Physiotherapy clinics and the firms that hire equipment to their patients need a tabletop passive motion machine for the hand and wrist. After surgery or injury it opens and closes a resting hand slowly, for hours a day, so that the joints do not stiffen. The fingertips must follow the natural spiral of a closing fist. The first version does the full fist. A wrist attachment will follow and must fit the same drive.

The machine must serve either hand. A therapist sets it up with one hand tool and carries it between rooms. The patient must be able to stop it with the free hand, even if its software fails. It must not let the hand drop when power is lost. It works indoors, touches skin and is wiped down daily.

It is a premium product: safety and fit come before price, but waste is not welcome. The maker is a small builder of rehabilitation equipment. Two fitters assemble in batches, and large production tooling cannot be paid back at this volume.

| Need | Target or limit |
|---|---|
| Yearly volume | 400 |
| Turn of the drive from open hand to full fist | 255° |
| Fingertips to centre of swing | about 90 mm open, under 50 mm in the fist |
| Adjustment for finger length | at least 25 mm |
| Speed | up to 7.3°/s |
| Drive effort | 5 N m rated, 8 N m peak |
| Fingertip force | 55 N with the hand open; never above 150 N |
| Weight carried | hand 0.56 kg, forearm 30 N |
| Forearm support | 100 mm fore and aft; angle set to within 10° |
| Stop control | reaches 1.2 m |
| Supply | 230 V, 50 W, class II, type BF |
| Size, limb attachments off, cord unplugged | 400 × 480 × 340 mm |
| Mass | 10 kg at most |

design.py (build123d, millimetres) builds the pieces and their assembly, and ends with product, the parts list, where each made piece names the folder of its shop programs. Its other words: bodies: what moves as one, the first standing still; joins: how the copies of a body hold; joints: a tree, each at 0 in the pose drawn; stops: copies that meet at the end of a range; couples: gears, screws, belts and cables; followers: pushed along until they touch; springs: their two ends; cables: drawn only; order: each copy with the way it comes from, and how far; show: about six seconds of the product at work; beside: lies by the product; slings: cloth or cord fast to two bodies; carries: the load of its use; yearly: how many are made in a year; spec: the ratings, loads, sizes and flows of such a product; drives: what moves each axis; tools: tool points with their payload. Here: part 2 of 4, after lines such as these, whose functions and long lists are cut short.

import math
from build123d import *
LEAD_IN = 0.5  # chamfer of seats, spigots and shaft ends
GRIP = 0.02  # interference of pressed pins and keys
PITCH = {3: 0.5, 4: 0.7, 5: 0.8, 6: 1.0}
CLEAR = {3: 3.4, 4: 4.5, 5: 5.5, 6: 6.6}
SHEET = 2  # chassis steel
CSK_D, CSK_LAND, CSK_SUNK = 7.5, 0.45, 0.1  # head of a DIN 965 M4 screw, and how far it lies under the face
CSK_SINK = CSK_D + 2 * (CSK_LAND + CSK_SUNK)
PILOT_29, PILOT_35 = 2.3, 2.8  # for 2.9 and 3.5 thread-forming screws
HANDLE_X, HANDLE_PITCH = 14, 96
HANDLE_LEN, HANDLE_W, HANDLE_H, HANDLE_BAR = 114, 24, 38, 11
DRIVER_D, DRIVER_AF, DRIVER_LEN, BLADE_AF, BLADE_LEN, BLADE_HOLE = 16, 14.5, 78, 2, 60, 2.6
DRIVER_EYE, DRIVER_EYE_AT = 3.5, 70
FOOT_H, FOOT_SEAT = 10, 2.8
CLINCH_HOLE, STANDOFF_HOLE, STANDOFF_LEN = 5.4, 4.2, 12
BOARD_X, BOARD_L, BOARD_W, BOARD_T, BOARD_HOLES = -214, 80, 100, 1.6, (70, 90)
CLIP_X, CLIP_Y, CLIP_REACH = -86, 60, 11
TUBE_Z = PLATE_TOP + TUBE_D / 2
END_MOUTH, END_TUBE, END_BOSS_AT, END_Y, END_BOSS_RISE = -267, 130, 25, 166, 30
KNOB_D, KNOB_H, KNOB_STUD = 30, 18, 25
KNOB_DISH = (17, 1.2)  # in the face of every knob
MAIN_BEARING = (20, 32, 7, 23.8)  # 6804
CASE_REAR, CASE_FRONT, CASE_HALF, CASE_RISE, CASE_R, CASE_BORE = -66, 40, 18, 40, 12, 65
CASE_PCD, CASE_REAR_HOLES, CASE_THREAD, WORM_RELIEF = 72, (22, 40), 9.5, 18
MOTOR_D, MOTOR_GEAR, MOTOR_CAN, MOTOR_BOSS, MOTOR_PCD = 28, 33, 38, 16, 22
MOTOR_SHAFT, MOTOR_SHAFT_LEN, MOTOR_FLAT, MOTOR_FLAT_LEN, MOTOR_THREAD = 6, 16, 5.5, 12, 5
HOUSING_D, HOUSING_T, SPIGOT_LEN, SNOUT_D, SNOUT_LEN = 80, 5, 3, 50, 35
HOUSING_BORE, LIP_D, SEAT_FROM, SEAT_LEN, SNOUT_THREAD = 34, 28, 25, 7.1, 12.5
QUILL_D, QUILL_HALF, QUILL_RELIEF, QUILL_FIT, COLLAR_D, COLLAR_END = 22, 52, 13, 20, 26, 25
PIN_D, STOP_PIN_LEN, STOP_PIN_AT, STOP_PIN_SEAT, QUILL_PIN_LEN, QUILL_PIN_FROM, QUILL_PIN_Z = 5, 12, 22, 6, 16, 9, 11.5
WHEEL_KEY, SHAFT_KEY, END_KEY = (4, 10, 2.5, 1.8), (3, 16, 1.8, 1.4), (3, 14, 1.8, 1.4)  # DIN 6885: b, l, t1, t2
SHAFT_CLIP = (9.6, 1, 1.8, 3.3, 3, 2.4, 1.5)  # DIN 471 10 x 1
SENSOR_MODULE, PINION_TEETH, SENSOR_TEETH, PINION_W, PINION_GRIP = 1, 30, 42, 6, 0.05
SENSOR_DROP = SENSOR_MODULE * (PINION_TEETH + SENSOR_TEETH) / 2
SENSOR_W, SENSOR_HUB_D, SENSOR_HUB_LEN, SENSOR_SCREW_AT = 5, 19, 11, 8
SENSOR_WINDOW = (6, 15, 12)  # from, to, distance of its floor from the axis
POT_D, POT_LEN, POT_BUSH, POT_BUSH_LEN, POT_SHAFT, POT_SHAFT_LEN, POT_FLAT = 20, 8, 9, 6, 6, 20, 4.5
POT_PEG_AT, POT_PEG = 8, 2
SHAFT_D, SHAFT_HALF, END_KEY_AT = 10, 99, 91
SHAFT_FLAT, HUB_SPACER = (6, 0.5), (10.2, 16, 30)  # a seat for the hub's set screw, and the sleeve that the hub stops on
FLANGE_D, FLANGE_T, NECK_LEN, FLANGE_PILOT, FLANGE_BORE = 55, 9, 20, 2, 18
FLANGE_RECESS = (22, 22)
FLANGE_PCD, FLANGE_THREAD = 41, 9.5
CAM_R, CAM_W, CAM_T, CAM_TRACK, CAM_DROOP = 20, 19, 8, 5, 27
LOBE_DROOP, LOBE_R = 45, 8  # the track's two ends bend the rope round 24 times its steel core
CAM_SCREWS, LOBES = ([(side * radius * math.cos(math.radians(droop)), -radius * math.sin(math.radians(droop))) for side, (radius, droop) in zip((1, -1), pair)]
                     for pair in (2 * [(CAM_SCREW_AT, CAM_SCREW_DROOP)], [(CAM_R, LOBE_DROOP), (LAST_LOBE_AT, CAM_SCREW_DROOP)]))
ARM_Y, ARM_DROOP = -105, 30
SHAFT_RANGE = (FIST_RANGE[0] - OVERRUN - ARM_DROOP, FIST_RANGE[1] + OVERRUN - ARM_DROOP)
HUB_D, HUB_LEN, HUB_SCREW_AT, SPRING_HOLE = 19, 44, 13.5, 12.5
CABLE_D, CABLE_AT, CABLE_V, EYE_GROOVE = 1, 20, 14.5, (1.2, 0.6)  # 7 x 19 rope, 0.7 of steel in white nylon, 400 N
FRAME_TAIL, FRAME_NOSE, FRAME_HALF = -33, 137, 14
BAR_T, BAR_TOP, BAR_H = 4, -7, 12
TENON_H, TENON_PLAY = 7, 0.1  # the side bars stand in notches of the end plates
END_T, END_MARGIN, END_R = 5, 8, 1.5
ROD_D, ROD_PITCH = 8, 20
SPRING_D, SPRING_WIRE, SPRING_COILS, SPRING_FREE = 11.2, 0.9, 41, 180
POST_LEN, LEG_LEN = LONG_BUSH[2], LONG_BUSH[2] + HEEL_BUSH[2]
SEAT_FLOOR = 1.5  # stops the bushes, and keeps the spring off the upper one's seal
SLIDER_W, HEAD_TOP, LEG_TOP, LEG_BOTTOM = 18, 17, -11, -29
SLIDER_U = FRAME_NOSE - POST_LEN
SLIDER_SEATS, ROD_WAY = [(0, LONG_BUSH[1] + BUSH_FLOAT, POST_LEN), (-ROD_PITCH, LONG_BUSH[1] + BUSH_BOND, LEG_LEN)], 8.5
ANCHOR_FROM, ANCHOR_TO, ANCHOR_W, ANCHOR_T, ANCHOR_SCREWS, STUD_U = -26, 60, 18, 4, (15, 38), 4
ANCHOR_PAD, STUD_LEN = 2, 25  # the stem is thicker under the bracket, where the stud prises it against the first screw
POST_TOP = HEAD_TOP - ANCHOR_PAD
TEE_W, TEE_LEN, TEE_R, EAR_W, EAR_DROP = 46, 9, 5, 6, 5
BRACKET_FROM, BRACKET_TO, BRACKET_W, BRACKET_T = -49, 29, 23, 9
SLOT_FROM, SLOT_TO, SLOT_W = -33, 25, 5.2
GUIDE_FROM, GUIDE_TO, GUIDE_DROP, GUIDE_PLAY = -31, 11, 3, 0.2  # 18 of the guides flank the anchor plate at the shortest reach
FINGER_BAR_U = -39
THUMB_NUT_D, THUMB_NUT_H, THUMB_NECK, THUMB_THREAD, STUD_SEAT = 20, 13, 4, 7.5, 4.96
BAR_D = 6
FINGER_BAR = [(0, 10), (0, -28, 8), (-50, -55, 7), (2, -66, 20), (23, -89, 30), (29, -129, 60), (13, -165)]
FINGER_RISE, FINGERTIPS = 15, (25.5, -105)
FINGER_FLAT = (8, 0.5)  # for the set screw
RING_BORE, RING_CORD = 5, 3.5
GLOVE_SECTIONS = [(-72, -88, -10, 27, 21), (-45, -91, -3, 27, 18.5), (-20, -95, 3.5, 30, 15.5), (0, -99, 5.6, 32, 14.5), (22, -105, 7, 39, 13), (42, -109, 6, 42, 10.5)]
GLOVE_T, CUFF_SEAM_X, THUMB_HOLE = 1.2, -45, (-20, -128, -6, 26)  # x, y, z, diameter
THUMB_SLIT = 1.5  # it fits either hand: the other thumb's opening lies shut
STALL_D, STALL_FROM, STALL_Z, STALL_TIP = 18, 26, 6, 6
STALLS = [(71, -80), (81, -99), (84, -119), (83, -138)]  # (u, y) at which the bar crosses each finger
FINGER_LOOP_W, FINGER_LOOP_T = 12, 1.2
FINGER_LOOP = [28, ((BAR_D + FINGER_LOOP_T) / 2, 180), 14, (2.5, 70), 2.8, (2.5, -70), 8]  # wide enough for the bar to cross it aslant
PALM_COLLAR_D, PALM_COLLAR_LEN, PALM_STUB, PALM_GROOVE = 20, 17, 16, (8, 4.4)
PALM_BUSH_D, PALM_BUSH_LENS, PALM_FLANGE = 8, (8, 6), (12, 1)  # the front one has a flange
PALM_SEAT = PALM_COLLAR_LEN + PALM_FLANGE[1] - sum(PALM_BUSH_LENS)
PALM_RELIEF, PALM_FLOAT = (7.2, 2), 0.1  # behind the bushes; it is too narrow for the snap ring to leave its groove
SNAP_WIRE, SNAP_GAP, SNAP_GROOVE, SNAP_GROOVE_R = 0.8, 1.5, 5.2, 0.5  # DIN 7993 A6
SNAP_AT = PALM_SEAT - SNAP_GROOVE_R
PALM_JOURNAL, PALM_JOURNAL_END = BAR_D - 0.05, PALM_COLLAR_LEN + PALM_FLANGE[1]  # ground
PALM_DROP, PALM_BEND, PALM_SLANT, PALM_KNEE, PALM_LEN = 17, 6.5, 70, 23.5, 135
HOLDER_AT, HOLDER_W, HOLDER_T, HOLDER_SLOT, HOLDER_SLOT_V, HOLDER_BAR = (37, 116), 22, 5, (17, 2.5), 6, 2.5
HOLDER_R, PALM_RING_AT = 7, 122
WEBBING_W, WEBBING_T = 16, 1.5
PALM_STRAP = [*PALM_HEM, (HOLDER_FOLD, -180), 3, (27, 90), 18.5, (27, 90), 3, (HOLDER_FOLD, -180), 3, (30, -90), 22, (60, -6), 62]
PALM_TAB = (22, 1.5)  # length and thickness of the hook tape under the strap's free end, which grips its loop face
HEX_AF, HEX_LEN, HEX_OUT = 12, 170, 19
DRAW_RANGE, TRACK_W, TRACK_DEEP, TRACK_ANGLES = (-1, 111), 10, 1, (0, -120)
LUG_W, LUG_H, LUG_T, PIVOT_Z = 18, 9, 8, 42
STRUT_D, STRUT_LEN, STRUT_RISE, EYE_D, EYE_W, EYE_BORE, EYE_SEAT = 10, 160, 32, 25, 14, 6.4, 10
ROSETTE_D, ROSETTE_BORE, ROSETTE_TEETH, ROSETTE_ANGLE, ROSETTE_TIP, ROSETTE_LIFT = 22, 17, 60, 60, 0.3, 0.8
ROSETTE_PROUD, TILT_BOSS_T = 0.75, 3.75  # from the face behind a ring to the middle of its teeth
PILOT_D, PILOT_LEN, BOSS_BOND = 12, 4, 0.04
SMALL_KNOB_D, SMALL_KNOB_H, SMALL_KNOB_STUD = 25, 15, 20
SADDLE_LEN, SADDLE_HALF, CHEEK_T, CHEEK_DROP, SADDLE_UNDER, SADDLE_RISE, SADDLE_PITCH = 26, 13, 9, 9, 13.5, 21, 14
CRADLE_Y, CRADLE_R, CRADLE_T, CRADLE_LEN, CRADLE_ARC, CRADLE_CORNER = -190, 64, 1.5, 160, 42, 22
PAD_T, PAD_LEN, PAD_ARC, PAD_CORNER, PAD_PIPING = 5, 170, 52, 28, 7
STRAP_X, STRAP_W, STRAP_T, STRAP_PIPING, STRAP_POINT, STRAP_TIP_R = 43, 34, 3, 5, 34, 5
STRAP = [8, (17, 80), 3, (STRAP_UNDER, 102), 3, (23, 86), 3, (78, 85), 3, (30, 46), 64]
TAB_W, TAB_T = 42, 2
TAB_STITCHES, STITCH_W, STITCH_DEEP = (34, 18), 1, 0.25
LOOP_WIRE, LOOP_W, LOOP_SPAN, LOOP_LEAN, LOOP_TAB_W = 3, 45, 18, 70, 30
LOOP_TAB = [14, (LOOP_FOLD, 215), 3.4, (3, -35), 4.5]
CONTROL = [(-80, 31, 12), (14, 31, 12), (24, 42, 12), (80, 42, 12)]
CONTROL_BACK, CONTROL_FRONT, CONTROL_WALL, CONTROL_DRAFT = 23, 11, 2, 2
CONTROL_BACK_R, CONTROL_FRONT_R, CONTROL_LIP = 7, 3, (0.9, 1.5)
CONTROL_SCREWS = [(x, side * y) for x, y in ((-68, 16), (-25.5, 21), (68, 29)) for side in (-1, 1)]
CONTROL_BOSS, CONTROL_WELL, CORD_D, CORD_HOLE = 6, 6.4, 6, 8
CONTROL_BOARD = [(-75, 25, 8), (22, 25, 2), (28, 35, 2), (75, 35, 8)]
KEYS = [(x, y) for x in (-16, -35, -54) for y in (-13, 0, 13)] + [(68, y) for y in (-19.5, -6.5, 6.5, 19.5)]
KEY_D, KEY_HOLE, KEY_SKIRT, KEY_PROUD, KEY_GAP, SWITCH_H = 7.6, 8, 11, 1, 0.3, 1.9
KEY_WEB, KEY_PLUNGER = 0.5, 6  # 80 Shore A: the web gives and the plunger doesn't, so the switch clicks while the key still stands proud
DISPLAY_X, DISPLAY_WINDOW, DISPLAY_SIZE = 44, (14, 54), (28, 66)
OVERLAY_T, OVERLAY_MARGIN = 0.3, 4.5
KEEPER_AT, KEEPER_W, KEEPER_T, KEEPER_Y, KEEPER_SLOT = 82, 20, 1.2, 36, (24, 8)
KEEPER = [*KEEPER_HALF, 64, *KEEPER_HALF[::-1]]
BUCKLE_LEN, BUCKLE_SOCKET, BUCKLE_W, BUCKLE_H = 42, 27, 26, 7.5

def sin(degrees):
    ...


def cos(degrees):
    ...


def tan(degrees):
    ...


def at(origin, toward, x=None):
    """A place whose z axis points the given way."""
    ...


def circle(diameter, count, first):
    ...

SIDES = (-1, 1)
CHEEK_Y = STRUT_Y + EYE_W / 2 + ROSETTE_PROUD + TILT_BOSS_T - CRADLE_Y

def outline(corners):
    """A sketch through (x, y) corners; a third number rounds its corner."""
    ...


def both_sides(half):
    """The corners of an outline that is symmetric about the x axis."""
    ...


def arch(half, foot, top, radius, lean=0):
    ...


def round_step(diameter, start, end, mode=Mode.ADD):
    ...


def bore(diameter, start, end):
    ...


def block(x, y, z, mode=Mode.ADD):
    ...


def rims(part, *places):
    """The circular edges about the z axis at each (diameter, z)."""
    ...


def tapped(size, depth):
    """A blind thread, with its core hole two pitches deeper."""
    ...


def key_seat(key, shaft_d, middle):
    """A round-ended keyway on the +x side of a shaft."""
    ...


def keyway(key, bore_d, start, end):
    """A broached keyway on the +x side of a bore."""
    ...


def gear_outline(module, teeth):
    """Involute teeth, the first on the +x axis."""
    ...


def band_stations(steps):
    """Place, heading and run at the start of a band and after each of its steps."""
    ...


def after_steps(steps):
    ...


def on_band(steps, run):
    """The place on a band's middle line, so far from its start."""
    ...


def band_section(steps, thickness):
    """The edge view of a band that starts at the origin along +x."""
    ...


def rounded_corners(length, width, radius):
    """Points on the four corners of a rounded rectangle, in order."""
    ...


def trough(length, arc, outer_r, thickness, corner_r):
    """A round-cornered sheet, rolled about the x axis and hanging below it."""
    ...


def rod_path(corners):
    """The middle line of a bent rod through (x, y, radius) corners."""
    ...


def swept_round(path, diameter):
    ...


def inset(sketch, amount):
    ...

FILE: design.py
def make_bearing_housing():
    spigot = CASE_BORE - 0.03
    with BuildPart() as part:
        round_step(spigot, -SPIGOT_LEN, 0)
        round_step(HOUSING_D, 0, HOUSING_T)
        round_step(SNOUT_D, HOUSING_T, SNOUT_LEN)
        Hole(LIP_D / 2)
        bore(MAIN_BEARING[1], -SPIGOT_LEN, SEAT_FROM + SEAT_LEN)
        bore(HOUSING_BORE, -SPIGOT_LEN, SEAT_FROM)
        chamfer(rims(part, (spigot, -SPIGOT_LEN), (HOUSING_D, HOUSING_T), (SNOUT_D, SNOUT_LEN), (LIP_D, SNOUT_LEN),
                     (MAIN_BEARING[1], SEAT_FROM), (HOUSING_BORE, -SPIGOT_LEN)), LEAD_IN)
        with PolarLocations(CASE_PCD / 2, 4, 45):
            Hole(CLEAR[4] / 2)
        with Locations((0, 0, SNOUT_LEN)):
            with PolarLocations(FLANGE_PCD / 2, 3, 30):
                tapped(4, SNOUT_THREAD)
    return part.part


STOP_PIN_ANGLES = [-ARM_DROOP - end - side * math.degrees(math.asin(PIN_D / STOP_PIN_AT)) for side, end in zip(SIDES, SHAFT_RANGE)]
STOP_PINS = [(STOP_PIN_AT * cos(angle), STOP_PIN_AT * sin(angle)) for angle in STOP_PIN_ANGLES]


def make_sensor_housing():
    start, end, floor = SENSOR_WINDOW
    with BuildPart() as part:  # the sensor gear reaches in through a window
        add(make_bearing_housing())
        block((-SNOUT_D, SNOUT_D), (-SNOUT_D, -floor), (start, end), Mode.SUBTRACT)
        with Locations(*STOP_PINS):
            bore(PIN_D - GRIP, -SPIGOT_LEN, STOP_PIN_SEAT + LEAD_IN - SPIGOT_LEN)
    return part.part


def make_sensor_pinion():
    with BuildPart() as part:
        with BuildSketch():
            add(gear_outline(SENSOR_MODULE, PINION_TEETH))
        extrude(amount=PINION_W)
        Hole(QUILL_D / 2)
        chamfer(rims(part, (QUILL_D, 0), (QUILL_D, PINION_W)), 0.3)
    return part.part


def make_sensor_gear():
    with BuildPart() as part:
        with BuildSketch():
            add(gear_outline(SENSOR_MODULE, SENSOR_TEETH))
        extrude(amount=SENSOR_W)
        round_step(SENSOR_HUB_D, SENSOR_W, SENSOR_HUB_LEN)
        Hole(POT_SHAFT / 2)
        chamfer(rims(part, (POT_SHAFT, SENSOR_HUB_LEN), (SENSOR_HUB_D, SENSOR_HUB_LEN)), LEAD_IN)
        with Locations(at((0, 0, SENSOR_SCREW_AT), (0, -1, 0))):
            bore(3, 0, SENSOR_HUB_D)  # M3
    return part.part


SENSOR_SCREWS = [(x, y + SENSOR_DROP) for x, y in circle(CASE_PCD, 4, 45)[2:]]


def make_sensor_plate():
    x, y = SENSOR_SCREWS[1]
    with BuildPart() as part:
        with BuildSketch():
            add(outline([(-x - 6, y + 6, 5), (-x - 6, y - 8, 5), (-12, -14, 8), (12, -14, 8), (x + 6, y - 8, 5), (x + 6, y + 6, 5)]))
            with Locations((0, SENSOR_DROP)):
                Circle(SNOUT_D / 2 + 1, mode=Mode.SUBTRACT)
            with Locations(*SENSOR_SCREWS):
                Circle(CLEAR[4] / 2, mode=Mode.SUBTRACT)
            Circle(POT_BUSH / 2 + 0.1, mode=Mode.SUBTRACT)
            with Locations((POT_PEG_AT, 0)):
                Circle(POT_PEG / 2 + 0.1, mode=Mode.SUBTRACT)
        extrude(amount=SHEET)
    return part.part


SHAFT_FIT, END_KEY_SEAT = SHAFT_D - 0.02, (END_KEY[0] - GRIP, *END_KEY[1:])
SHAFT_KEY_AT, SHAFT_FLAT_AT = QUILL_HALF - QUILL_FIT / 2, -ARM_Y - HUB_SCREW_AT


def make_output_shaft():
    flat_w, flat_deep = SHAFT_FLAT
    with BuildPart() as part:  # goes through the quill after the shell is on
        round_step(SHAFT_FIT, -SHAFT_HALF, SHAFT_HALF)
        chamfer(part.edges().filter_by(GeomType.CIRCLE), LEAD_IN)
        for side in SIDES:
            groove = (side * QUILL_HALF, side * (QUILL_HALF + SHAFT_CLIP[1] + 0.1))
            bore(SHAFT_D, *groove)
            round_step(SHAFT_CLIP[0], *groove)
            key_seat(END_KEY_SEAT, SHAFT_D, side * END_KEY_AT)
            block((-SHAFT_D, SHAFT_D), (-SHAFT_D, flat_deep - SHAFT_D / 2), [side * SHAFT_FLAT_AT + end * flat_w / 2 for end in SIDES], Mode.SUBTRACT)
        key_seat(SHAFT_KEY, SHAFT_D, SHAFT_KEY_AT)
    return part.part


def make_flange():
    face, pilot = NECK_LEN + FLANGE_T, LIP_D - 0.03
    with BuildPart() as part:
        round_step(pilot, -FLANGE_PILOT, 0)
        round_step(SNOUT_D, 0, NECK_LEN)
        round_step(FLANGE_D, NECK_LEN, face)
        Hole(FLANGE_BORE / 2)
        bore(FLANGE_RECESS[0], -FLANGE_PILOT, FLANGE_RECESS[1])
        chamfer(rims(part, (pilot, -FLANGE_PILOT), (SNOUT_D, 0), (FLANGE_D, NECK_LEN), (FLANGE_D, face), (FLANGE_BORE, face)), LEAD_IN)
        with Locations((0, 0, face)):
            with PolarLocations(FLANGE_PCD / 2, 3, 30):
                CounterSinkHole(CLEAR[4] / 2, CSK_SINK / 2, counter_sink_angle=90)
            with Locations(*CAM_SCREWS):
                tapped(4, FLANGE_THREAD)
            with Locations((0, FLANGE_PCD / 2)):  # for the thumb disc
                tapped(3, 6)
    return part.part


def cam_lip():
    with BuildSketch() as lip:
        with BuildLine(mode=Mode.PRIVATE) as middle:
            CenterArc((0, 0), CAM_R, -CAM_DROOP, 2 * CAM_DROOP - 180)
        SlotArc(middle.wire(), CAM_W)
    return lip.sketch


def cam_track():
    with BuildSketch() as track:
        first, last = (Vector(lobe) for lobe in LOBES)
        SlotCenterPoint((first + last) / 2, first, 2 * LOBE_R)
        with Locations((0, first.Y + LOBE_R)):  # room for the rope's sleeve
            Rectangle(4 * CAM_R, CAM_R, align=(Align.CENTER, Align.MIN), mode=Mode.SUBTRACT)
        Circle(CAM_R - CAM_W / 2, mode=Mode.SUBTRACT)
        fillet(track.vertices().sort_by_distance((0, 0, 0))[:2], 2)
    return track.sketch


def make_cam():
    with BuildPart() as part:
        with BuildSketch():  # the cable wraps round this track, under the lip
            add(cam_track())
        extrude(amount=CAM_TRACK)
        with BuildSketch(Plane.XY.offset(CAM_TRACK)):
            add(cam_lip())
        extrude(amount=CAM_T - CAM_TRACK)
        chamfer(part.faces().sort_by(Axis.Z)[-1].edges(), LEAD_IN)
        with Locations(*[(x, y, CAM_T) for x, y in CAM_SCREWS]):
            CounterSinkHole(CLEAR[4] / 2, CSK_SINK / 2, counter_sink_angle=90)
    return part.part


def make_far_cam():
    cam = make_cam()
    with BuildPart() as part:  # for the right hand
        add(cam)
        mirror(about=Plane.YZ, mode=Mode.REPLACE)
    return part.part


# ---- Sliding arm
def make_arm_hub():
    groove_w, groove_deep = EYE_GROOVE
    with BuildPart() as part:  # either end fits the shaft
        round_step(HUB_D, -HUB_LEN / 2, HUB_LEN / 2)
        for side in SIDES:
            groove = (side * CABLE_AT - groove_w / 2, side * CABLE_AT + groove_w / 2)
            bore(HUB_D, *groove)
            round_step(HUB_D - 2 * groove_deep, *groove)
        Hole(SHAFT_D / 2)
        chamfer(rims(part, *[(d, side * HUB_LEN / 2) for d in (HUB_D, SHAFT_D) for side in SIDES]), LEAD_IN)
        with Locations(Plane.YZ):
            Hole(SPRING_HOLE / 2)
        keyway(END_KEY, SHAFT_D, -HUB_LEN, HUB_LEN)
        with Locations(*[at((0, 0, side * HUB_SCREW_AT), (0, -1, 0)) for side in SIDES]):
            bore(4, 0, HUB_D)  # M4
    return part.part


ROD_LEN, ROD_FIT = FRAME_NOSE - FRAME_TAIL + 2 * END_T, ROD_D - 0.025  # h6 with its chrome


def make_side_bar():
    with BuildPart() as part:
        with BuildSketch():
            with Locations((FRAME_TAIL, BAR_TOP)):
                Rectangle(FRAME_NOSE - FRAME_TAIL, BAR_H, align=(Align.MIN, Align.MAX))
            with Locations((FRAME_TAIL - END_T, BAR_TOP - BAR_H / 2)):
                Rectangle(ROD_LEN, TENON_H, align=(Align.MIN, Align.CENTER))
            Circle(HUB_D / 2, mode=Mode.SUBTRACT)
        extrude(amount=BAR_T)
    return part.part


def end_plate_outline():
    with BuildSketch() as sketch:
        RectangleRounded(2 * FRAME_HALF, ROD_PITCH + 2 * END_MARGIN, END_R)
        with Locations(*[(side * FRAME_HALF, (ROD_PITCH - BAR_H) / 2 + BAR_TOP) for side in SIDES]):
            Rectangle(2 * (BAR_T + TENON_PLAY), TENON_H + 2 * TENON_PLAY, mode=Mode.SUBTRACT)
    return sketch.sketch


def make_end_plate():
    with BuildPart() as part:
        with BuildSketch():
            add(end_plate_outline())
        extrude(amount=END_T)
        with GridLocations(0, ROD_PITCH, 1, 2):
            Hole(ROD_D / 2)
        with Locations(*[at((0, side * ROD_PITCH / 2, END_T / 2), (0, side, 0)) for side in SIDES]):
            bore(3, 0, END_MARGIN)  # M3
    return part.part


def make_guide_rod():
    with BuildPart() as part:
        round_step(ROD_FIT, 0, ROD_LEN)
        chamfer(part.edges().filter_by(GeomType.CIRCLE), LEAD_IN)
    return part.part


SPRING_FITTED = SLIDER_U - SEAT_FLOOR - FRAME_TAIL


def make_spring():
    with BuildPart() as part:
        round_step(SPRING_D, 0, SPRING_FITTED)
        Hole(SPRING_D / 2 - SPRING_WIRE)
    return part.part


def slider_side():
    """The slider as (u, v): a long leg on the lower rod, and a post on the upper one."""
    heel = POST_LEN - LEG_LEN - SEAT_FLOOR
    return outline([(heel, LEG_BOTTOM), (POST_LEN, LEG_BOTTOM), (POST_LEN, POST_TOP), (-SEAT_FLOOR, POST_TOP), (-SEAT_FLOOR, LEG_TOP, 3.5), (heel, LEG_TOP)])


def make_slider():
    with BuildPart() as part:
        with BuildSketch(Plane.XZ):
            add(slider_side())
        extrude(amount=SLIDER_W / 2, both=True)
        for v, diameter, depth in SLIDER_SEATS:
            with Locations(at((POST_LEN, 0, v), (1, 0, 0))):
                CounterSinkHole(diameter / 2, diameter / 2 + LEAD_IN, depth, 90)
                Hole(ROD_WAY / 2)
        with Locations(*[(u, 0, 0) for u in ANCHOR_SCREWS]):
            bore(4, 0, POST_TOP)  # M4
    return part.part


def anchor_plan():
    tee = ANCHOR_TO - TEE_LEN
    return outline(both_sides([(ANCHOR_FROM, ANCHOR_W / 2, 1), (tee, ANCHOR_W / 2, TEE_R), (tee, TEE_W / 2, 1), (ANCHOR_TO, TEE_W / 2, 1)]))


def make_anchor_plate():
    with BuildPart() as part:
        with BuildSketch(Plane.XY.offset(-EAR_DROP)):
            add(anchor_plan())
        extrude(amount=EAR_DROP + ANCHOR_T)
        between_ears = (EAR_W - TEE_W / 2, TEE_W / 2 - EAR_W)
        block((ANCHOR_FROM, POST_LEN), between_ears, (-EAR_DROP, -ANCHOR_PAD), Mode.SUBTRACT)  # seats on the slider
        block((POST_LEN, ANCHOR_TO), between_ears, (-EAR_DROP, 0), Mode.SUBTRACT)  # leaves two ears
        with Locations(*[at((ANCHOR_TO, side * CABLE_AT, CABLE_V - HEAD_TOP), (1, 0, 0)) for side in SIDES]):
            Hole(CABLE_D / 2 + 0.25, TEE_LEN)
        with Locations(*[(u, 0, ANCHOR_T) for u in ANCHOR_SCREWS]):
            CounterSinkHole(CLEAR[4] / 2, CSK_SINK / 2, counter_sink_angle=90)
        with Locations((STUD_U, 0)):
            Hole(STUD_SEAT / 2)  # M5 self-clinching stud
    return part.part


def make_bracket():
    with BuildPart() as part:
        block((BRACKET_FROM, BRACKET_TO), (-BRACKET_W / 2, BRACKET_W / 2), (0, BRACKET_T))
        chamfer(part.faces().sort_by(Axis.Z)[-1].edges(), LEAD_IN)
        for side in SIDES:  # guides beside the anchor plate
            block((GUIDE_FROM, GUIDE_TO), (side * (ANCHOR_W + GUIDE_PLAY) / 2, side * BRACKET_W / 2), (-GUIDE_DROP, 0))
        with BuildSketch():
            with Locations(((SLOT_FROM + SLOT_TO) / 2, 0)):
                SlotOverall(SLOT_TO - SLOT_FROM, SLOT_W)
        extrude(amount=BRACKET_T, mode=Mode.SUBTRACT)
        with Locations(at((FINGER_BAR_U, 0, BRACKET_T / 2), (0, 1, 0))):
            Hole(BAR_D / 2)
        with Locations(at((FINGER_BAR_U, 0, BRACKET_T / 2), (-1, 0, 0))):
            bore(4, 0, FINGER_BAR_U - BRACKET_FROM)  # M4
    return part.part


BAR_FIT = BAR_D - 0.04  # rod, h9


def finger_path(hand=1):
    with BuildLine() as path:
        FilletPolyline(*[(x, hand * y, FINGER_RISE if i > 1 else 0) for i, (x, y, *_) in enumerate(FINGER_BAR)], radius=[corner[2] for corner in FINGER_BAR[1:-1]])
    return path.wire()


def make_finger_bar():
    length, depth = FINGER_FLAT
    with BuildPart() as part:
        add(swept_round(finger_path(), BAR_FIT))
        chamfer([e for face in part.faces().filter_by(GeomType.PLANE) for e in face.edges()], LEAD_IN)
        block((-BAR_D, depth - BAR_D / 2), (-length / 2, length / 2), (-BAR_D, BAR_D), Mode.SUBTRACT)
    return part.part


def make_right_finger_bar():
    bar = make_finger_bar()
    with BuildPart() as part:
        add(bar)
        mirror(about=Plane.XZ, mode=Mode.REPLACE)
    return part.part


# ---- Glove
STALL_V = HEAD_TOP + ANCHOR_T + BRACKET_T / 2 + FINGER_RISE - FINGER_LOOP_T - (BAR_D + STALL_D) / 2  # the fingers lie under the bar


def glove_form(depth):
    """The solid that lies the given depth under the glove's outside."""
    knuckle = (STALL_V - STALL_Z * cos(ARM_DROOP)) / sin(ARM_DROOP), STALL_Z
    with BuildPart() as form:
        for x, y, z, wide, deep in GLOVE_SECTIONS:
            with BuildSketch(Plane.YZ.offset(x - depth)):
                with Locations((y, z)):
                    Ellipse(wide - depth, deep - depth)
        loft()
        for u, y in STALLS:
            tip = Vector(u + STALL_TIP, STALL_V).rotate(Axis.Z, -ARM_DROOP)
            path = Plane.XZ.offset(-y) * rod_path([(STALL_FROM, STALL_Z), (*knuckle, STALL_D), (tip.X, tip.Y)])
            add(swept_round(path, STALL_D - 2 * depth))
            with Locations(at(path @ 1, path % 1)):
                Sphere(STALL_D / 2 - depth, arc_size1=0, align=(Align.CENTER, Align.CENTER, Align.MIN))
    return form.part


def make_glove():
    outer, inner = glove_form(0), glove_form(GLOVE_T)
    _, y, z, wide, deep = next(section for section in GLOVE_SECTIONS if section[0] == CUFF_SEAM_X)
    with BuildPart() as part:
        add(outer)
        with BuildSketch(Plane.YZ.offset(CUFF_SEAM_X)):
            with Locations((y, z)):
                Ellipse(wide + GLOVE_T / 2, deep + GLOVE_T / 2)
        extrude(amount=GLOVE_T / 2, both=True)
        add(inner, mode=Mode.SUBTRACT)
        with Locations(THUMB_HOLE[:3]):
            Sphere(THUMB_HOLE[3] / 2, mode=Mode.SUBTRACT)
        with BuildSketch(Plane.XZ.offset(-y)):
            with Locations((THUMB_HOLE[0], THUMB_HOLE[2])):
                SlotOverall(THUMB_HOLE[3], THUMB_SLIT)
        extrude(amount=-2 * wide, mode=Mode.SUBTRACT)
    return part.part


def make_finger_loop():
    return band(FINGER_LOOP, FINGER_LOOP_W, FINGER_LOOP_T)


# ---- Palm bar
def make_palm_collar():
    groove_d, groove_w = PALM_GROOVE
    groove, stub = HUB_SCREW_AT - HUB_LEN / 2, SHAFT_FIT
    with BuildPart() as part:
        round_step(PALM_COLLAR_D, 0, PALM_COLLAR_LEN)
        round_step(stub, -PALM_STUB, 0)  # clamped in the hub's outer bore
        bore(SHAFT_D, groove - groove_w / 2, groove + groove_w / 2)
        round_step(groove_d, groove - groove_w / 2, groove + groove_w / 2)
        bore(*PALM_RELIEF, PALM_COLLAR_LEN)
        bore(PALM_BUSH_D, PALM_SEAT, PALM_COLLAR_LEN)  # H7
        chamfer(rims(part, (stub, -PALM_STUB), (PALM_COLLAR_D, 0), (PALM_COLLAR_D, PALM_COLLAR_LEN)), LEAD_IN)
        chamfer(rims(part, (PALM_BUSH_D, PALM_COLLAR_LEN)), PALM_FLANGE[1])
    return part.part


PALM_CRANK = [(PALM_RELIEF[1] + PALM_FLOAT, PALM_DROP), (PALM_KNEE, PALM_DROP, PALM_BEND), (PALM_KNEE + PALM_DROP / tan(PALM_SLANT), 0, PALM_BEND), (PALM_LEN, 0)]


def make_palm_bar():
    with BuildPart() as part:
        add(swept_round(rod_path(PALM_CRANK), BAR_FIT))
        chamfer([e for face in part.faces().filter_by(GeomType.PLANE) for e in face.edges()], LEAD_IN)
        with Locations(at((0, PALM_DROP, 0), (1, 0, 0))):
            add(make_ring(PALM_JOURNAL, PALM_BUSH_D, PALM_JOURNAL_END), mode=Mode.SUBTRACT)
            with Locations((0, 0, SNAP_AT)):  # for the snap ring
                Torus(SNAP_GROOVE / 2 + SNAP_GROOVE_R, SNAP_GROOVE_R, mode=Mode.SUBTRACT)
    return part.part


HOLDER_TOP = HOLDER_SLOT_V + HOLDER_SLOT[1] / 2 + HOLDER_BAR


def holder_outline():
    return outline([(-HOLDER_W / 2, HOLDER_TOP, 2), (-HOLDER_W / 2, 2, 3), (-5, -HOLDER_R, 3), (5, -HOLDER_R, 3), (HOLDER_W / 2, 2, 3), (HOLDER_W / 2, HOLDER_TOP, 2)])


def make_strap_holder():
    with BuildPart() as part:
        with BuildSketch():
            add(holder_outline())
            Circle(BAR_D / 2, mode=Mode.SUBTRACT)
            with Locations((0, HOLDER_SLOT_V)):
                SlotCenterToCenter(HOLDER_SLOT[0] - 1, HOLDER_SLOT[1], mode=Mode.SUBTRACT)
        extrude(amount=HOLDER_T / 2, both=True)
        with Locations(at((0, 0, 0), (0, -1, 0))):
            bore(3, 0, HOLDER_R)  # M3
    return part.part


def band(steps, width, thickness):
    with BuildPart() as part:
        with BuildSketch():
            add(band_section(steps, thickness))
        extrude(amount=width / 2, both=True)
    return part.part


def make_palm_strap():
    return band(PALM_STRAP, WEBBING_W, WEBBING_T)


def make_palm_tab():
    return band([PALM_TAB[0]], WEBBING_W, PALM_TAB[1])


# ---- Cradle
TRACK = [HEX_OUT + END_BOSS_AT + end + side * reach for side, end, reach in zip(SIDES, DRAW_RANGE, (TRACK_W / 2, 3))]  # 3: half the M6 stud


def make_sliding_bar():
    with BuildPart() as part:
        with BuildSketch():
            RegularPolygon(HEX_AF / 2, 6, major_radius=False, rotation=30)
        extrude(amount=HEX_LEN)
        with BuildSketch(*[Plane(origin=(0, 0, sum(TRACK) / 2), x_dir=(0, 0, 1), z_dir=(cos(angle), sin(angle), 0)).offset(HEX_AF / 2) for angle in TRACK_ANGLES]):
            SlotOverall(TRACK[1] - TRACK[0], TRACK_W)
        extrude(amount=-TRACK_DEEP, mode=Mode.SUBTRACT)
    return part.part


LUG_RISE = PIVOT_Z - TUBE_Z - HEX_AF / 2


def lug_outline():
    with BuildSketch() as sketch:
        with Locations((0, -LUG_RISE)):
            Rectangle(LUG_W, LUG_H, align=(Align.CENTER, Align.MIN))
        Circle(ROSETTE_D / 2, mode=Mode.SUBTRACT)
    return sketch.sketch


def make_pivot_lug():
    with BuildPart() as part:
        with BuildSketch():
            add(lug_outline())
        extrude(amount=LUG_T)
    return part.part


ROSETTE_SLOPE = math.pi / ROSETTE_TEETH / 2 / tan(ROSETTE_ANGLE / 2)  # each groove's root points at the middle of the ring
ROSETTE_ROOT = [(radius, 0, -radius * ROSETTE_SLOPE) for radius in (ROSETTE_BORE / 2 - 0.2, ROSETTE_D / 2 + 0.5)]


def rosette_groove():
    start, end = (Vector(point) for point in ROSETTE_ROOT)
    deep = ROSETTE_TIP - end.Z
    with BuildPart() as groove:
        with BuildSketch(Plane.YZ.offset(start.X)):
            Polygon((0, start.Z), *[(side * deep * tan(ROSETTE_ANGLE / 2), start.Z + deep) for side in (1, -1)], align=None)
        extrude(amount=(end - start).length, dir=(end - start).normalized())
        with BuildSketch(Plane.YZ.offset(start.X)):  # the cutter's run-out
            Polygon((0, start.Z), *[(side * deep * tan(ROSETTE_ANGLE / 2), start.Z + deep) for side in (1, -1)], align=None)
        extrude(amount=deep, dir=(-sin(ROSETTE_ANGLE / 2), 0, cos(ROSETTE_ANGLE / 2)))
    return groove.part


def make_swivel_boss():
    middle, groove = LUG_T / 2 + ROSETTE_PROUD, rosette_groove()
    with BuildPart() as part:
        round_step(ROSETTE_D, -middle - ROSETTE_TIP, middle + ROSETTE_TIP)
        round_step(PILOT_D - BOSS_BOND, -middle - PILOT_LEN, middle + PILOT_LEN)
        chamfer(rims(part, *[(PILOT_D - BOSS_BOND, side * (middle + PILOT_LEN)) for side in SIDES]), LEAD_IN)
        Hole(3)  # M6
        with Locations(Plane.XY.offset(middle), Plane.YX.offset(middle)):
            with PolarLocations(0, ROSETTE_TEETH):
                add(groove, mode=Mode.SUBTRACT)
    return part.part


def make_tilt_boss():
    groove, back = rosette_groove(), -TILT_BOSS_T - LUG_T
    with BuildPart() as part:
        round_step(ROSETTE_D, -TILT_BOSS_T, ROSETTE_TIP)
        round_step(PILOT_D - BOSS_BOND, back, PILOT_LEN)
        chamfer(rims(part, (PILOT_D - BOSS_BOND, back), (PILOT_D - BOSS_BOND, PILOT_LEN)), LEAD_IN)
        Hole(3)  # M6
        with PolarLocations(0, ROSETTE_TEETH):
            add(groove, mode=Mode.SUBTRACT)
    return part.part


def make_strut():
    with BuildPart() as part:
        round_step(STRUT_D, 0, STRUT_LEN - 2 * EYE_SEAT)
        chamfer(part.edges().filter_by(GeomType.CIRCLE), LEAD_IN)
    return part.part


EYE_RING = -EYE_W / 2 - ROSETTE_PROUD


def make_strut_eye():
    groove = rosette_groove()
    with BuildPart() as part:
        round_step(EYE_D, -EYE_W / 2, EYE_W / 2)
        chamfer(part.edges().filter_by(GeomType.CIRCLE), LEAD_IN)
        round_step(ROSETTE_D, EYE_RING - ROSETTE_TIP, -EYE_W / 2)
        Hole(EYE_BORE / 2)
        bore(ROSETTE_BORE, -EYE_W, -EYE_W / 2)
        bore(PILOT_D, -EYE_W, EYE_RING + PILOT_LEN + 1)  # turns on the boss's pilot
        with Locations(Plane.YZ):
            bore(STRUT_D + 0.1, EYE_SEAT, EYE_D)
        with Locations(Plane.YX.offset(-EYE_RING)):
            with PolarLocations(0, ROSETTE_TEETH, 180 / ROSETTE_TEETH):
                add(groove, mode=Mode.SUBTRACT)
    return part.part


def saddle_section():
    """The saddle as (y, z) about the pivot: a cheek beside the strut's eye and a hollow for the cradle."""
    back = CHEEK_Y + CHEEK_T
    with BuildSketch() as sketch:
        add(outline([(-SADDLE_HALF, SADDLE_UNDER, 2), (CHEEK_Y, SADDLE_UNDER), (CHEEK_Y, -CHEEK_DROP, 2), (back, -CHEEK_DROP, 2),
                     (back, SADDLE_RISE - 5, 5), (SADDLE_HALF, SADDLE_RISE + 4), (-SADDLE_HALF, SADDLE_RISE + 4)]))
        with Locations((0, SADDLE_RISE + CRADLE_T + CRADLE_R)):
            Circle(CRADLE_R + CRADLE_T, mode=Mode.SUBTRACT)
    return sketch.sketch

def make_saddle():
    with BuildPart() as part:
        with BuildSketch(Plane.YZ):
            add(saddle_section())
        extrude(amount=SADDLE_LEN / 2, both=True)
        with Locations(Plane.XZ):
            Hole(PILOT_D / 2)
        with GridLocations(SADDLE_PITCH, 0, 2, 1):
            Hole(2)  # M4
    return part.part


def make_cradle():
    with BuildPart() as part:
        add(trough(CRADLE_LEN, CRADLE_ARC, CRADLE_R + CRADLE_T, CRADLE_T, CRADLE_CORNER))
        with GridLocations(SADDLE_PITCH, 0, 2, 1):
            Hole(CLEAR[4] / 2)
    return part.part


def make_pad():
    return trough(PAD_LEN, PAD_ARC, CRADLE_R, PAD_T, PAD_CORNER)


def make_pad_piping():
    middle, out = CRADLE_R - PAD_T / 2, PAD_PIPING / 2 - 1.5
    corners = rounded_corners(PAD_LEN + 2 * out, 2 * middle * math.radians(PAD_ARC) + 2 * out, PAD_CORNER + out)

    def rolled(x, across):
        return Vector(x, middle * math.sin(across / middle), -middle * math.cos(across / middle))

    def way(quarter, across):
        return Vector(-sin(90 * quarter), cos(90 * quarter) * math.cos(across / middle), cos(90 * quarter) * math.sin(across / middle))

    with BuildLine() as path:
        for i, (corner, following) in enumerate(zip(corners, corners[1:] + corners[:1])):
            Spline(*[rolled(*point) for point in corner], tangents=(way(i, corner[0][1]), way(i + 1, corner[-1][1])))
            if i % 2:
                ThreePointArc(rolled(*corner[-1]), rolled(corner[-1][0], 0), rolled(*following[0]))
            else:
                Line(rolled(*corner[-1]), rolled(*following[0]))
    return swept_round(Wire(path.edges()).trim(0.0003, 0.9997), PAD_PIPING)  # its two ends butt


STRAP_LEN, STRAP_PIPING_OUT = band_stations(STRAP)[-1][2], STRAP_PIPING / 2 - 0.6


def strap_point():
    """The strap's pointed end as (length, width), with the origin at its tip."""
    return [(-STRAP_POINT, STRAP_W / 2), (0, 0, STRAP_TIP_R - STRAP_PIPING_OUT), (-STRAP_POINT, -STRAP_W / 2)]


def make_forearm_strap():
    with BuildPart() as part:
        add(band(STRAP, STRAP_W, STRAP_T))
        with BuildSketch(Plane(on_band(STRAP, STRAP_LEN) * Rot(90, 0, 0))):
            add(outline([*strap_point(), (1, -STRAP_W / 2), (1, STRAP_W / 2)]))
        extrude(amount=STRAP_T * 0.6, both=True, mode=Mode.SUBTRACT)
    return part.part


def make_strap_piping():
    half, lean = STRAP_W / 2 + STRAP_PIPING_OUT, math.degrees(math.atan2(STRAP_W / 2, STRAP_POINT))
    tip = STRAP_PIPING_OUT / sin(lean)
    turn = tip - half / tan(lean)
    stations = band_stations(STRAP)
    with BuildLine() as path:
        for side in SIDES:
            for step, (start, heading, _), (end, _, _) in zip(STRAP[:-1], stations, stations[1:]):
                ends = [point + (0, 0, side * half) for point in (start, end)]
                if isinstance(step, tuple):
                    TangentArc(*ends, tangent=(cos(heading), sin(heading)))
                else:
                    Line(*ends)
        point = rod_path([(-STRAP[-1], half), (turn, half, 20), (tip, 0, STRAP_TIP_R), (turn, -half, 20), (-STRAP[-1], -half)])
        add(on_band(STRAP, STRAP_LEN) * Rot(90, 0, 0) * point)
    return swept_round(path.wire(), STRAP_PIPING)


TAB_LIFT = (STRAP_T + TAB_T) / 2
TAB_FROM = 0.4  # share of the strap's top arc that the tab leaves bare
TAB = [(STRAP[7][0] + TAB_LIFT, STRAP[7][1] * (0.95 - TAB_FROM))]


def make_strap_tab():
    radius, angle = TAB[0]
    tab = band(TAB, TAB_W, TAB_T)
    with BuildPart() as stitches:  # the box of stitches that holds it on the strap
        with BuildSketch(Plane(after_steps([(radius, angle / 2)]) * Rot(90, 0, 0))):
            Rectangle(*TAB_STITCHES)
            Rectangle(*[size - 2 * STITCH_W for size in TAB_STITCHES], mode=Mode.SUBTRACT)
        extrude(amount=2 * TAB_T, both=True)
        with Locations((0, radius)):
            bore(2 * (radius - STITCH_DEEP) + TAB_T, -TAB_W, TAB_W)
    with BuildPart() as part:
        add(tab)
        add(stitches.part, mode=Mode.SUBTRACT)
    return part.part


def make_loop_tab():
    return band(LOOP_TAB, LOOP_TAB_W, WEBBING_T)


# ---- Hand control
def control_form(depth, edge_r, wall=0):
    """The drafted solid that lies the given wall under a half of the case, rising from the parting line."""
    plan = inset(outline(both_sides(CONTROL)), wall)
    with BuildPart() as solid:
        extrude(plan, amount=depth - wall, dir=(0, 0, 1), taper=CONTROL_DRAFT)
        fillet(solid.faces().sort_by(Axis.Z)[-1].edges(), edge_r - wall)
    return solid.part


def control_half(depth, edge_r):
    outer, inner = control_form(depth, edge_r), control_form(depth, edge_r, CONTROL_WALL)
    with BuildPart() as half:
        add(outer)
        add(inner, mode=Mode.SUBTRACT)
    return half.part


def post(diameter, start, end, mode=Mode.ADD):
    """A boss or a cored hole that has its diameter at the start, and grows by 0.6 degrees of draft."""
    with Locations(at((0, 0, start), (0, 0, end - start), (1, 0, 0))):
        Cone(diameter / 2, diameter / 2 + abs(end - start) * tan(0.6), abs(end - start), align=(Align.CENTER, Align.CENTER, Align.MIN), mode=mode)


def make_control_front():
    plan, (lip_t, lip_h) = outline(both_sides(CONTROL)), CONTROL_LIP
    with BuildPart() as part:
        add(control_half(CONTROL_FRONT, CONTROL_FRONT_R))
        extrude(inset(plan, CONTROL_WALL - lip_t - 0.1), amount=lip_h + 0.1, dir=(0, 0, 1), mode=Mode.SUBTRACT)  # rebate
        with Locations(*CONTROL_SCREWS):
            post(CONTROL_BOSS, BOARD_T, CONTROL_FRONT - CONTROL_WALL)
            post(PILOT_29 - 0.1, CONTROL_FRONT - CONTROL_WALL, BOARD_T, Mode.SUBTRACT)
        with Locations(*KEYS):
            bore(KEY_HOLE, CONTROL_FRONT - CONTROL_WALL, CONTROL_FRONT)
        with BuildSketch(Plane.XY.offset(CONTROL_FRONT)):
            with Locations((DISPLAY_X, 0)):
                RectangleRounded(*DISPLAY_WINDOW, 1)
        extrude(amount=-CONTROL_WALL, mode=Mode.SUBTRACT)
        with Locations(at((CONTROL[0][0], 0, 0), (1, 0, 0))):
            Hole(CORD_HOLE / 2, 2 * CONTROL_WALL)
    return part.part


def make_control_back():
    plan, (lip_t, lip_h) = outline(both_sides(CONTROL)), CONTROL_LIP
    with BuildPart() as part:
        add(control_half(CONTROL_BACK, CONTROL_BACK_R))
        extrude(inset(plan, CONTROL_WALL - lip_t) - inset(plan, CONTROL_WALL), amount=lip_h, dir=(0, 0, -1))  # tongue
        with Locations(*CONTROL_SCREWS):  # screw wells
            post(CONTROL_WELL + 3, 0, CONTROL_BACK - CONTROL_WALL + 0.5)
            post(CONTROL_WELL, CONTROL_WALL, CONTROL_BACK, Mode.SUBTRACT)
            bore(CLEAR[3], 0, CONTROL_WALL)
        with Locations(at((CONTROL[0][0], 0, 0), (1, 0, 0))):
            Hole(CORD_HOLE / 2, 2 * CONTROL_WALL)
        block((CONTROL[0][0], CONTROL[0][0] + 2 * CONTROL_WALL), (-CORD_HOLE / 2, CORD_HOLE / 2), (-CORD_HOLE, 0), Mode.SUBTRACT)
    return part.part


def make_overlay():
    with BuildPart() as part:
        with BuildSketch():
            add(inset(outline(both_sides(CONTROL)), OVERLAY_MARGIN))
            with Locations(*KEYS):
                Circle(KEY_HOLE / 2, mode=Mode.SUBTRACT)
            with Locations((DISPLAY_X, 0)):
                RectangleRounded(*DISPLAY_WINDOW, 1, mode=Mode.SUBTRACT)
        extrude(amount=OVERLAY_T)
    return part.part


def make_key():
    shoulder = CONTROL_FRONT - CONTROL_WALL - BOARD_T
    top = shoulder + CONTROL_WALL + KEY_PROUD
    with BuildPart() as part:  # stands on the board over a tact switch
        with BuildSketch(Plane.XZ):
            add(outline([(0, SWITCH_H + KEY_GAP), (KEY_PLUNGER / 2 - 0.2, SWITCH_H + KEY_GAP), (KEY_PLUNGER / 2, shoulder - KEY_WEB),
                         (KEY_SKIRT / 2 - KEY_WEB, shoulder - KEY_WEB), (KEY_SKIRT / 2 + 0.4 - KEY_WEB, 0),
                         (KEY_SKIRT / 2 + 0.4, 0), (KEY_SKIRT / 2, shoulder), (KEY_D / 2, shoulder), (KEY_D / 2 - 0.1, top, 0.8), (0, top)]))
        revolve(axis=Axis.Z)
    return part.part


def make_control_board():
    with BuildPart() as part:
        with BuildSketch():
            add(outline(both_sides(CONTROL_BOARD)))
            with Locations(*CONTROL_SCREWS):
                Circle(1.6, mode=Mode.SUBTRACT)
        extrude(amount=BOARD_T)
    return part.part


def make_keeper_strap():
    return band(KEEPER, KEEPER_W, KEEPER_T)


# ---- Bought: fasteners
def hex_socket(across, top, depth):
    with BuildSketch(Plane.XY.offset(top)) as socket:
        RegularPolygon(across / 2, 6, major_radius=False)
    return extrude(socket.sketch, amount=-depth, mode=Mode.SUBTRACT)


def cross_recess(span, top):
    with BuildPart() as cross:
        Cone(span / 6, span / 2, span / 2, align=(Align.CENTER, Align.CENTER, Align.MAX))
        with BuildSketch():
            Rectangle(span, span / 5)
            Rectangle(span / 5, span)
        extrude(amount=-span, mode=Mode.INTERSECT)
    add(Pos(0, 0, top) * cross.part, mode=Mode.SUBTRACT)


def shank(size, length):
    round_step(size, 0.12 * size - length, 0)
    with Locations((0, 0, 0.06 * size - length)):
        Cone(0.38 * size, size / 2, 0.12 * size)


def make_cap_screw(size, length):
    head, key = {3: (5.5, 2.5), 4: (7, 3), 5: (8.5, 4)}[size]  # ISO 4762
    with BuildPart() as part:
        round_step(head, 0, size)
        chamfer(rims(part, (head, size)), size / 12)
        hex_socket(key, size, 0.55 * size)
        shank(size, length)
    return part.part


def make_pan_screw(size, length):
    head, height = {2.9: (5.5, 2.4), 3: (5.6, 2.4), 3.5: (6.6, 2.9), 4: (8, 3.1)}[size]  # ISO 7045, or thread-forming
    with BuildPart() as part:
        round_step(head, 0, height)
        fillet(rims(part, (head, height)), 0.55 * height)
        cross_recess(size, height)
        if size in PITCH:
            shank(size, length)
        else:
            round_step(size, 0.8 * size - length, 0)
            with Locations((0, 0, 0.4 * size - length)):
                Cone(0.1 * size, size / 2, 0.8 * size)
    return part.part


def make_button_screw(length):
    with BuildPart() as part:  # ISO 7380 M4
        round_step(7.6, 0, 2.2)
        fillet(rims(part, (7.6, 2.2)), 1.85)
        hex_socket(2.5, 2.2, 1.3)
        shank(4, length)
    return part.part


def make_countersunk_screw(length):
    with BuildPart() as part:  # DIN 965 M4
        round_step(CSK_D, -CSK_LAND, 0)
        with Locations((0, 0, -CSK_LAND)):
            Cone(2, CSK_D / 2, CSK_D / 2 - 2, align=(Align.CENTER, Align.CENTER, Align.MAX))
        shank(4, length)
        cross_recess(4.4, 0)
    return part.part


def make_set_screw(size, length):
    with BuildPart() as part:  # ISO 4026
        shank(size, length)
        hex_socket(size / 2, 0, 1.5)
    return part.part


def hexagon(across, start, end):
    with BuildSketch(Plane.XY.offset(start)) as flats:
        RegularPolygon(across / 2, 6, major_radius=False)
    extrude(flats.sketch, amount=end - start)


def make_hex_bolt(length):
    with BuildPart() as part:  # ISO 4017 M5
        hexagon(8, 0, 3.5)
        shank(5, length)
    return part.part


def make_lock_nut():
    with BuildPart() as part:  # ISO 7040 M5
        hexagon(8, 0, 4.7)
        round_step(7.5, 4.7, 6.2)
        Hole(2.5)
    return part.part


def make_ring(inside, outside, length):
    with BuildPart() as part:
        round_step(outside, 0, length)
        Hole(inside / 2)
        chamfer(rims(part, (outside, 0), (outside, length)), min(0.3, length / 5))
    return part.part


def make_dowel(length):
    with BuildPart() as part:  # ISO 2338
        round_step(PIN_D, 0, length)
        chamfer(part.edges().filter_by(GeomType.CIRCLE), LEAD_IN)
    return part.part


def make_clinch_nut():
    with BuildPart() as part:  # M4
        round_step(7.9, 0, 2)
        round_step(CLINCH_HOLE, -0.9, 0)
        Hole(2)
    return part.part


def make_stud():
    with BuildPart() as part:  # M5, self-clinching
        round_step(5, 0, STUD_LEN)
        chamfer(rims(part, (5, STUD_LEN)), 0.6)
    return part.part


def make_parallel_key(key):
    width, length = key[:2]
    with BuildPart() as part:
        with BuildSketch():
            SlotOverall(length, width)
        extrude(amount=width)
        chamfer(part.faces().filter_by(Axis.Z).edges(), 0.2)
    return part.part


def make_circlip(clip):
    groove, thickness, back, lug, wide, gap, hole = clip
    inner, across = groove / 2, (gap + wide) / 2
    with BuildPart() as part:
        with BuildSketch() as flat:
            with Locations((0, 0.2 * back)):
                Circle(inner + 0.8 * back)
            with Locations((-across, -0.6 * inner), (across, -0.6 * inner)):
                Rectangle(wide, inner + lug, align=(Align.CENTER, Align.MAX))
            Circle(inner + lug, mode=Mode.INTERSECT)
            Circle(inner, mode=Mode.SUBTRACT)
            Rectangle(gap, inner + 2 * lug, align=(Align.CENTER, Align.MAX), mode=Mode.SUBTRACT)
            fillet(flat.vertices(), 0.15 * back)
            down = math.sqrt((inner + lug - hole) ** 2 - across**2)
            with Locations((-across, -down), (across, -down)):
                Circle(hole / 2, mode=Mode.SUBTRACT)
        extrude(amount=thickness)
    return part.part


def make_inner_ring(bearing):
    inside, _, width, shoulder = bearing
    with BuildPart() as part:
        round_step(shoulder, 0, width)
        Hole(inside / 2)
        with Locations((0, 0, width / 2)):  # the deep groove
            Torus(shoulder / 2 + 0.6, 1.1, mode=Mode.SUBTRACT)
    return part.part


def make_outer_ring(bearing):
    _, outside, width, shoulder = bearing
    with BuildPart() as part:  # with its balls and seals
        round_step(outside, 0, width)
        Hole(shoulder / 2 + 0.1)
        with Locations((0, 0, width / 2)):
            Torus(shoulder / 2 + 0.6, 1)
        bore(outside - 3, 0, 0.3)
        bore(outside - 3, width - 0.3, width)
    return part.part


def make_dry_bush(length, flange=None):
    wall, lead = (PALM_BUSH_D - BAR_D) / 2, 0.6
    with BuildPart() as part:  # rolled from lined strip; a flange stands on z = 0
        start = wall - length if flange else 0
        round_step(PALM_BUSH_D, start, start + length)
        chamfer(rims(part, (PALM_BUSH_D, start), (PALM_BUSH_D, length)), lead, lead * tan(20), reference=part.faces().filter_by(GeomType.CYLINDER)[0])
        if flange:
            round_step(flange, 0, wall)
        Hole(BAR_D / 2)
        if flange:
            fillet(rims(part, (BAR_D, wall)), 0.9 * wall)
        else:
            chamfer(rims(part, (BAR_D, 0), (BAR_D, length)), 0.2)
        block((-0.08, 0.08), (-PALM_BUSH_D, 0), (-length, length), Mode.SUBTRACT)  # the joint
    return part.part


def make_snap_ring():
    gap = math.degrees(2 * math.asin(SNAP_GAP / BAR_D))
    with BuildPart() as part:
        Torus((SNAP_GROOVE + SNAP_WIRE) / 2, SNAP_WIRE / 2, major_angle=360 - gap, rotation=(0, 0, gap / 2))
    return part.part


def make_o_ring():
    with BuildPart() as part:
        Torus((RING_BORE + RING_CORD) / 2, RING_CORD / 2)
    return part.part


def make_cable_clip():
    thick, loop = 1.2, 3.6
    with BuildPart() as part:  # nylon P-clip 6
        with BuildSketch(Plane.XZ):
            with Locations((0, loop + thick / 2)):
                Circle(loop + thick / 2)
            Rectangle(CLIP_REACH + 5, 2 * thick, align=Align.MIN)
            with Locations((0, loop + thick / 2)):
                Circle(loop - thick / 2, mode=Mode.SUBTRACT)
        extrude(amount=5, both=True)
        with Locations((CLIP_REACH, 0)):
            Hole(2.2)
    return part.part


# ---- Bought: handle, knobs, feet, driver, buckles
def make_handle():
    half = HANDLE_LEN / 2
    with BuildPart() as part:
        with BuildSketch(Plane.YZ):
            add(arch(half, 0, HANDLE_H, 15, 4))
            add(arch(HANDLE_PITCH - half, 0, HANDLE_H - HANDLE_BAR, 7, 1), mode=Mode.SUBTRACT)
        extrude(amount=HANDLE_W / 2, both=True)
        fillet([e for e in part.faces().filter_by(Axis.X).edges() if (e @ 0.5).Z > 0.1], 4)
        with Locations(*[(0, side * HANDLE_PITCH / 2) for side in SIDES]):
            bore(5, 0, 13)  # M5 inserts
    return part.part


def dish(top):
    diameter, depth = KNOB_DISH
    with Locations((0, 0, top)):
        Cone(diameter / 2 - 2 * depth, diameter / 2, depth, align=(Align.CENTER, Align.CENTER, Align.MAX), mode=Mode.SUBTRACT)


def make_lobed_knob():
    with BuildPart() as part:
        with BuildSketch(Plane.XY.offset(KNOB_H - 11)) as lobes:
            Circle(KNOB_D / 2)
            with PolarLocations(KNOB_D / 2 + 5, 6):
                Circle(7.5, mode=Mode.SUBTRACT)
            fillet(lobes.vertices(), 3)
        extrude(amount=11)
        fillet(part.faces().filter_by(Axis.Z).edges(), 2)
        with Locations((0, 0, (KNOB_H - 11) / 2)):
            Cone(6, 8, KNOB_H - 11)
        dish(KNOB_H)
        bore(6, 0, 8)
    return part.part


def make_round_knob():
    with BuildPart() as part:
        round_step(SMALL_KNOB_D, 5, SMALL_KNOB_H)
        fillet(part.edges().filter_by(GeomType.CIRCLE), 2.5)
        round_step(14, 0, 5)
        with PolarLocations(SMALL_KNOB_D / 2 + 0.8, 12):
            bore(3, 5, SMALL_KNOB_H)
        dish(SMALL_KNOB_H)
        round_step(6, 5, SMALL_KNOB_H)  # the stud's head
        shank(6, SMALL_KNOB_STUD)
    return part.part


def make_knob_stud():
    with BuildPart() as part:
        round_step(6, 0, 8)
        shank(6, KNOB_STUD)
    return part.part


def make_thumb_nut():
    with BuildPart() as part:
        round_step(THUMB_NUT_D, THUMB_NECK, THUMB_NUT_H)
        fillet(part.edges().filter_by(GeomType.CIRCLE), 1.5)
        bore(14, THUMB_THREAD, THUMB_NUT_H)
        add(make_thumb_nut_bush(), mode=Mode.SUBTRACT)
        Hole(2.5)
    return part.part


def make_thumb_nut_bush():
    with BuildPart() as part:
        round_step(14, 0, THUMB_NECK)
        chamfer(rims(part, (14, 0)), LEAD_IN)
        round_step(8, THUMB_NECK, THUMB_THREAD)
        round_step(10, THUMB_THREAD - 1.5, THUMB_THREAD)  # the grip is moulded round this collar
        Hole(2.5)
    return part.part


def make_foot():
    with BuildPart() as part:
        Cone(8.5, 10, FOOT_H, align=(Align.CENTER, Align.CENTER, Align.MAX))
        fillet(rims(part, (17, -FOOT_H)), 1.1)
        Hole(2.15)
        bore(9, -FOOT_H, -FOOT_SEAT)
        bore(10.6, -FOOT_SEAT, 1 - FOOT_SEAT)  # its washer is moulded in
    return part.part


def make_foot_washer():
    with BuildPart() as part:
        round_step(10.6, -FOOT_SEAT, 1 - FOOT_SEAT)
        Hole(2.15)
    return part.part


def make_driver_grip():
    with BuildPart() as part:
        with BuildSketch(Plane.XZ):
            add(outline([(0, 0), (2.5, 0), (2.5, 3), (DRIVER_D / 2 - 1, 5, 2), (DRIVER_D / 2, DRIVER_LEN, 6), (0, DRIVER_LEN)]))
        revolve(axis=Axis.Z)
        with BuildSketch():
            RegularPolygon(DRIVER_AF / 2, 6, major_radius=False, rotation=30)
        extrude(amount=DRIVER_LEN, mode=Mode.INTERSECT)
        bore(BLADE_HOLE, 0, 20)
        with Locations(at((0, 0, DRIVER_EYE_AT), (1, 0, 0))):  # to hang it by
            Hole(DRIVER_EYE / 2)
    return part.part


def make_driver_blade():
    with BuildPart() as part:
        hexagon(BLADE_AF, -BLADE_LEN, 0)
        round_step(BLADE_HOLE, 0, 20)
    return part.part


def make_strap_loop():
    half = (LOOP_W + LOOP_WIRE) / 2
    return swept_round(rod_path([(0, 0.2), (0, half, 3), (LOOP_SPAN, half, 3), (LOOP_SPAN, -half, 3), (0, -half, 3), (0, -0.2)]), LOOP_WIRE)


def buckle_half(length, slots):
    with BuildPart() as part:
        with BuildSketch():
            RectangleRounded(length, BUCKLE_W, 2.5, align=(Align.MIN, Align.CENTER))
        extrude(amount=BUCKLE_H / 2, both=True)
        with BuildSketch(Plane.XZ):  # thinner toward the strap
            add(outline(both_sides([(0, BUCKLE_H / 2), (length - 12, BUCKLE_H / 2), (length, 1.6)])))
        extrude(amount=BUCKLE_W, both=True, mode=Mode.INTERSECT)
        with Locations(*[(length - 4.4 - 6 * i, 0) for i in range(slots)]):
            Box(3.2, KEEPER_W + 1, BUCKLE_H, mode=Mode.SUBTRACT)
    return part.part


def make_buckle_socket():
    with BuildPart() as part:
        add(buckle_half(BUCKLE_SOCKET, 1))
        block((0, 19), (-11, 11), (-2.4, 2.4), Mode.SUBTRACT)
        with Locations(*[(11.5, side * (BUCKLE_W / 2 + 3)) for side in SIDES]):
            Hole(7)
    return part.part


def make_buckle_plug():
    with BuildPart() as part:
        add(buckle_half(BUCKLE_LEN - BUCKLE_SOCKET, 2))
        with BuildSketch():
            Polygon((0, 8.5), (0, 10.8), (-7, 10.8), (-8.5, 12.5), (-12, 12), (-18, 6), (-18, 4.5), (-11, 8.5), align=None)
            mirror(about=Plane.XZ)
            Rectangle(15, 3, align=(Align.MAX, Align.CENTER))
        extrude(amount=2.2, both=True)
    return part.part


# ---- Bought: motor, sensor and electrics
def make_motor_gearbox():
    with BuildPart() as part:
        round_step(MOTOR_D, -MOTOR_GEAR, 0)
        chamfer(part.edges().filter_by(GeomType.CIRCLE), 0.4)
        round_step(MOTOR_BOSS, 0, 2)
        with PolarLocations(MOTOR_PCD / 2, 4, 45):
            Hole(1.5, MOTOR_THREAD)
        Hole(MOTOR_SHAFT / 2 + 0.1, MOTOR_THREAD)
    return part.part


MOTOR_END, MOTOR_TAGS = -MOTOR_GEAR - MOTOR_CAN, 9.2


def make_motor():
    with BuildPart() as part:
        round_step(MOTOR_D - 0.2, MOTOR_END, -MOTOR_GEAR)
        fillet(rims(part, (MOTOR_D - 0.2, MOTOR_END)), 1)
        round_step(9, MOTOR_END - 2, MOTOR_END)
        with Locations(*[(side * MOTOR_TAGS, 0, MOTOR_END - 2.5) for side in SIDES]):
            Box(0.5, 3.2, 7)
    return part.part


def make_motor_shaft():
    with BuildPart() as part:
        round_step(MOTOR_SHAFT, -MOTOR_THREAD, MOTOR_SHAFT_LEN)
        chamfer(rims(part, (MOTOR_SHAFT, MOTOR_SHAFT_LEN)), 0.4)
        block((MOTOR_FLAT - MOTOR_SHAFT / 2, MOTOR_SHAFT), (-MOTOR_SHAFT, MOTOR_SHAFT), (MOTOR_SHAFT_LEN - MOTOR_FLAT_LEN, MOTOR_SHAFT_LEN), Mode.SUBTRACT)
    return part.part
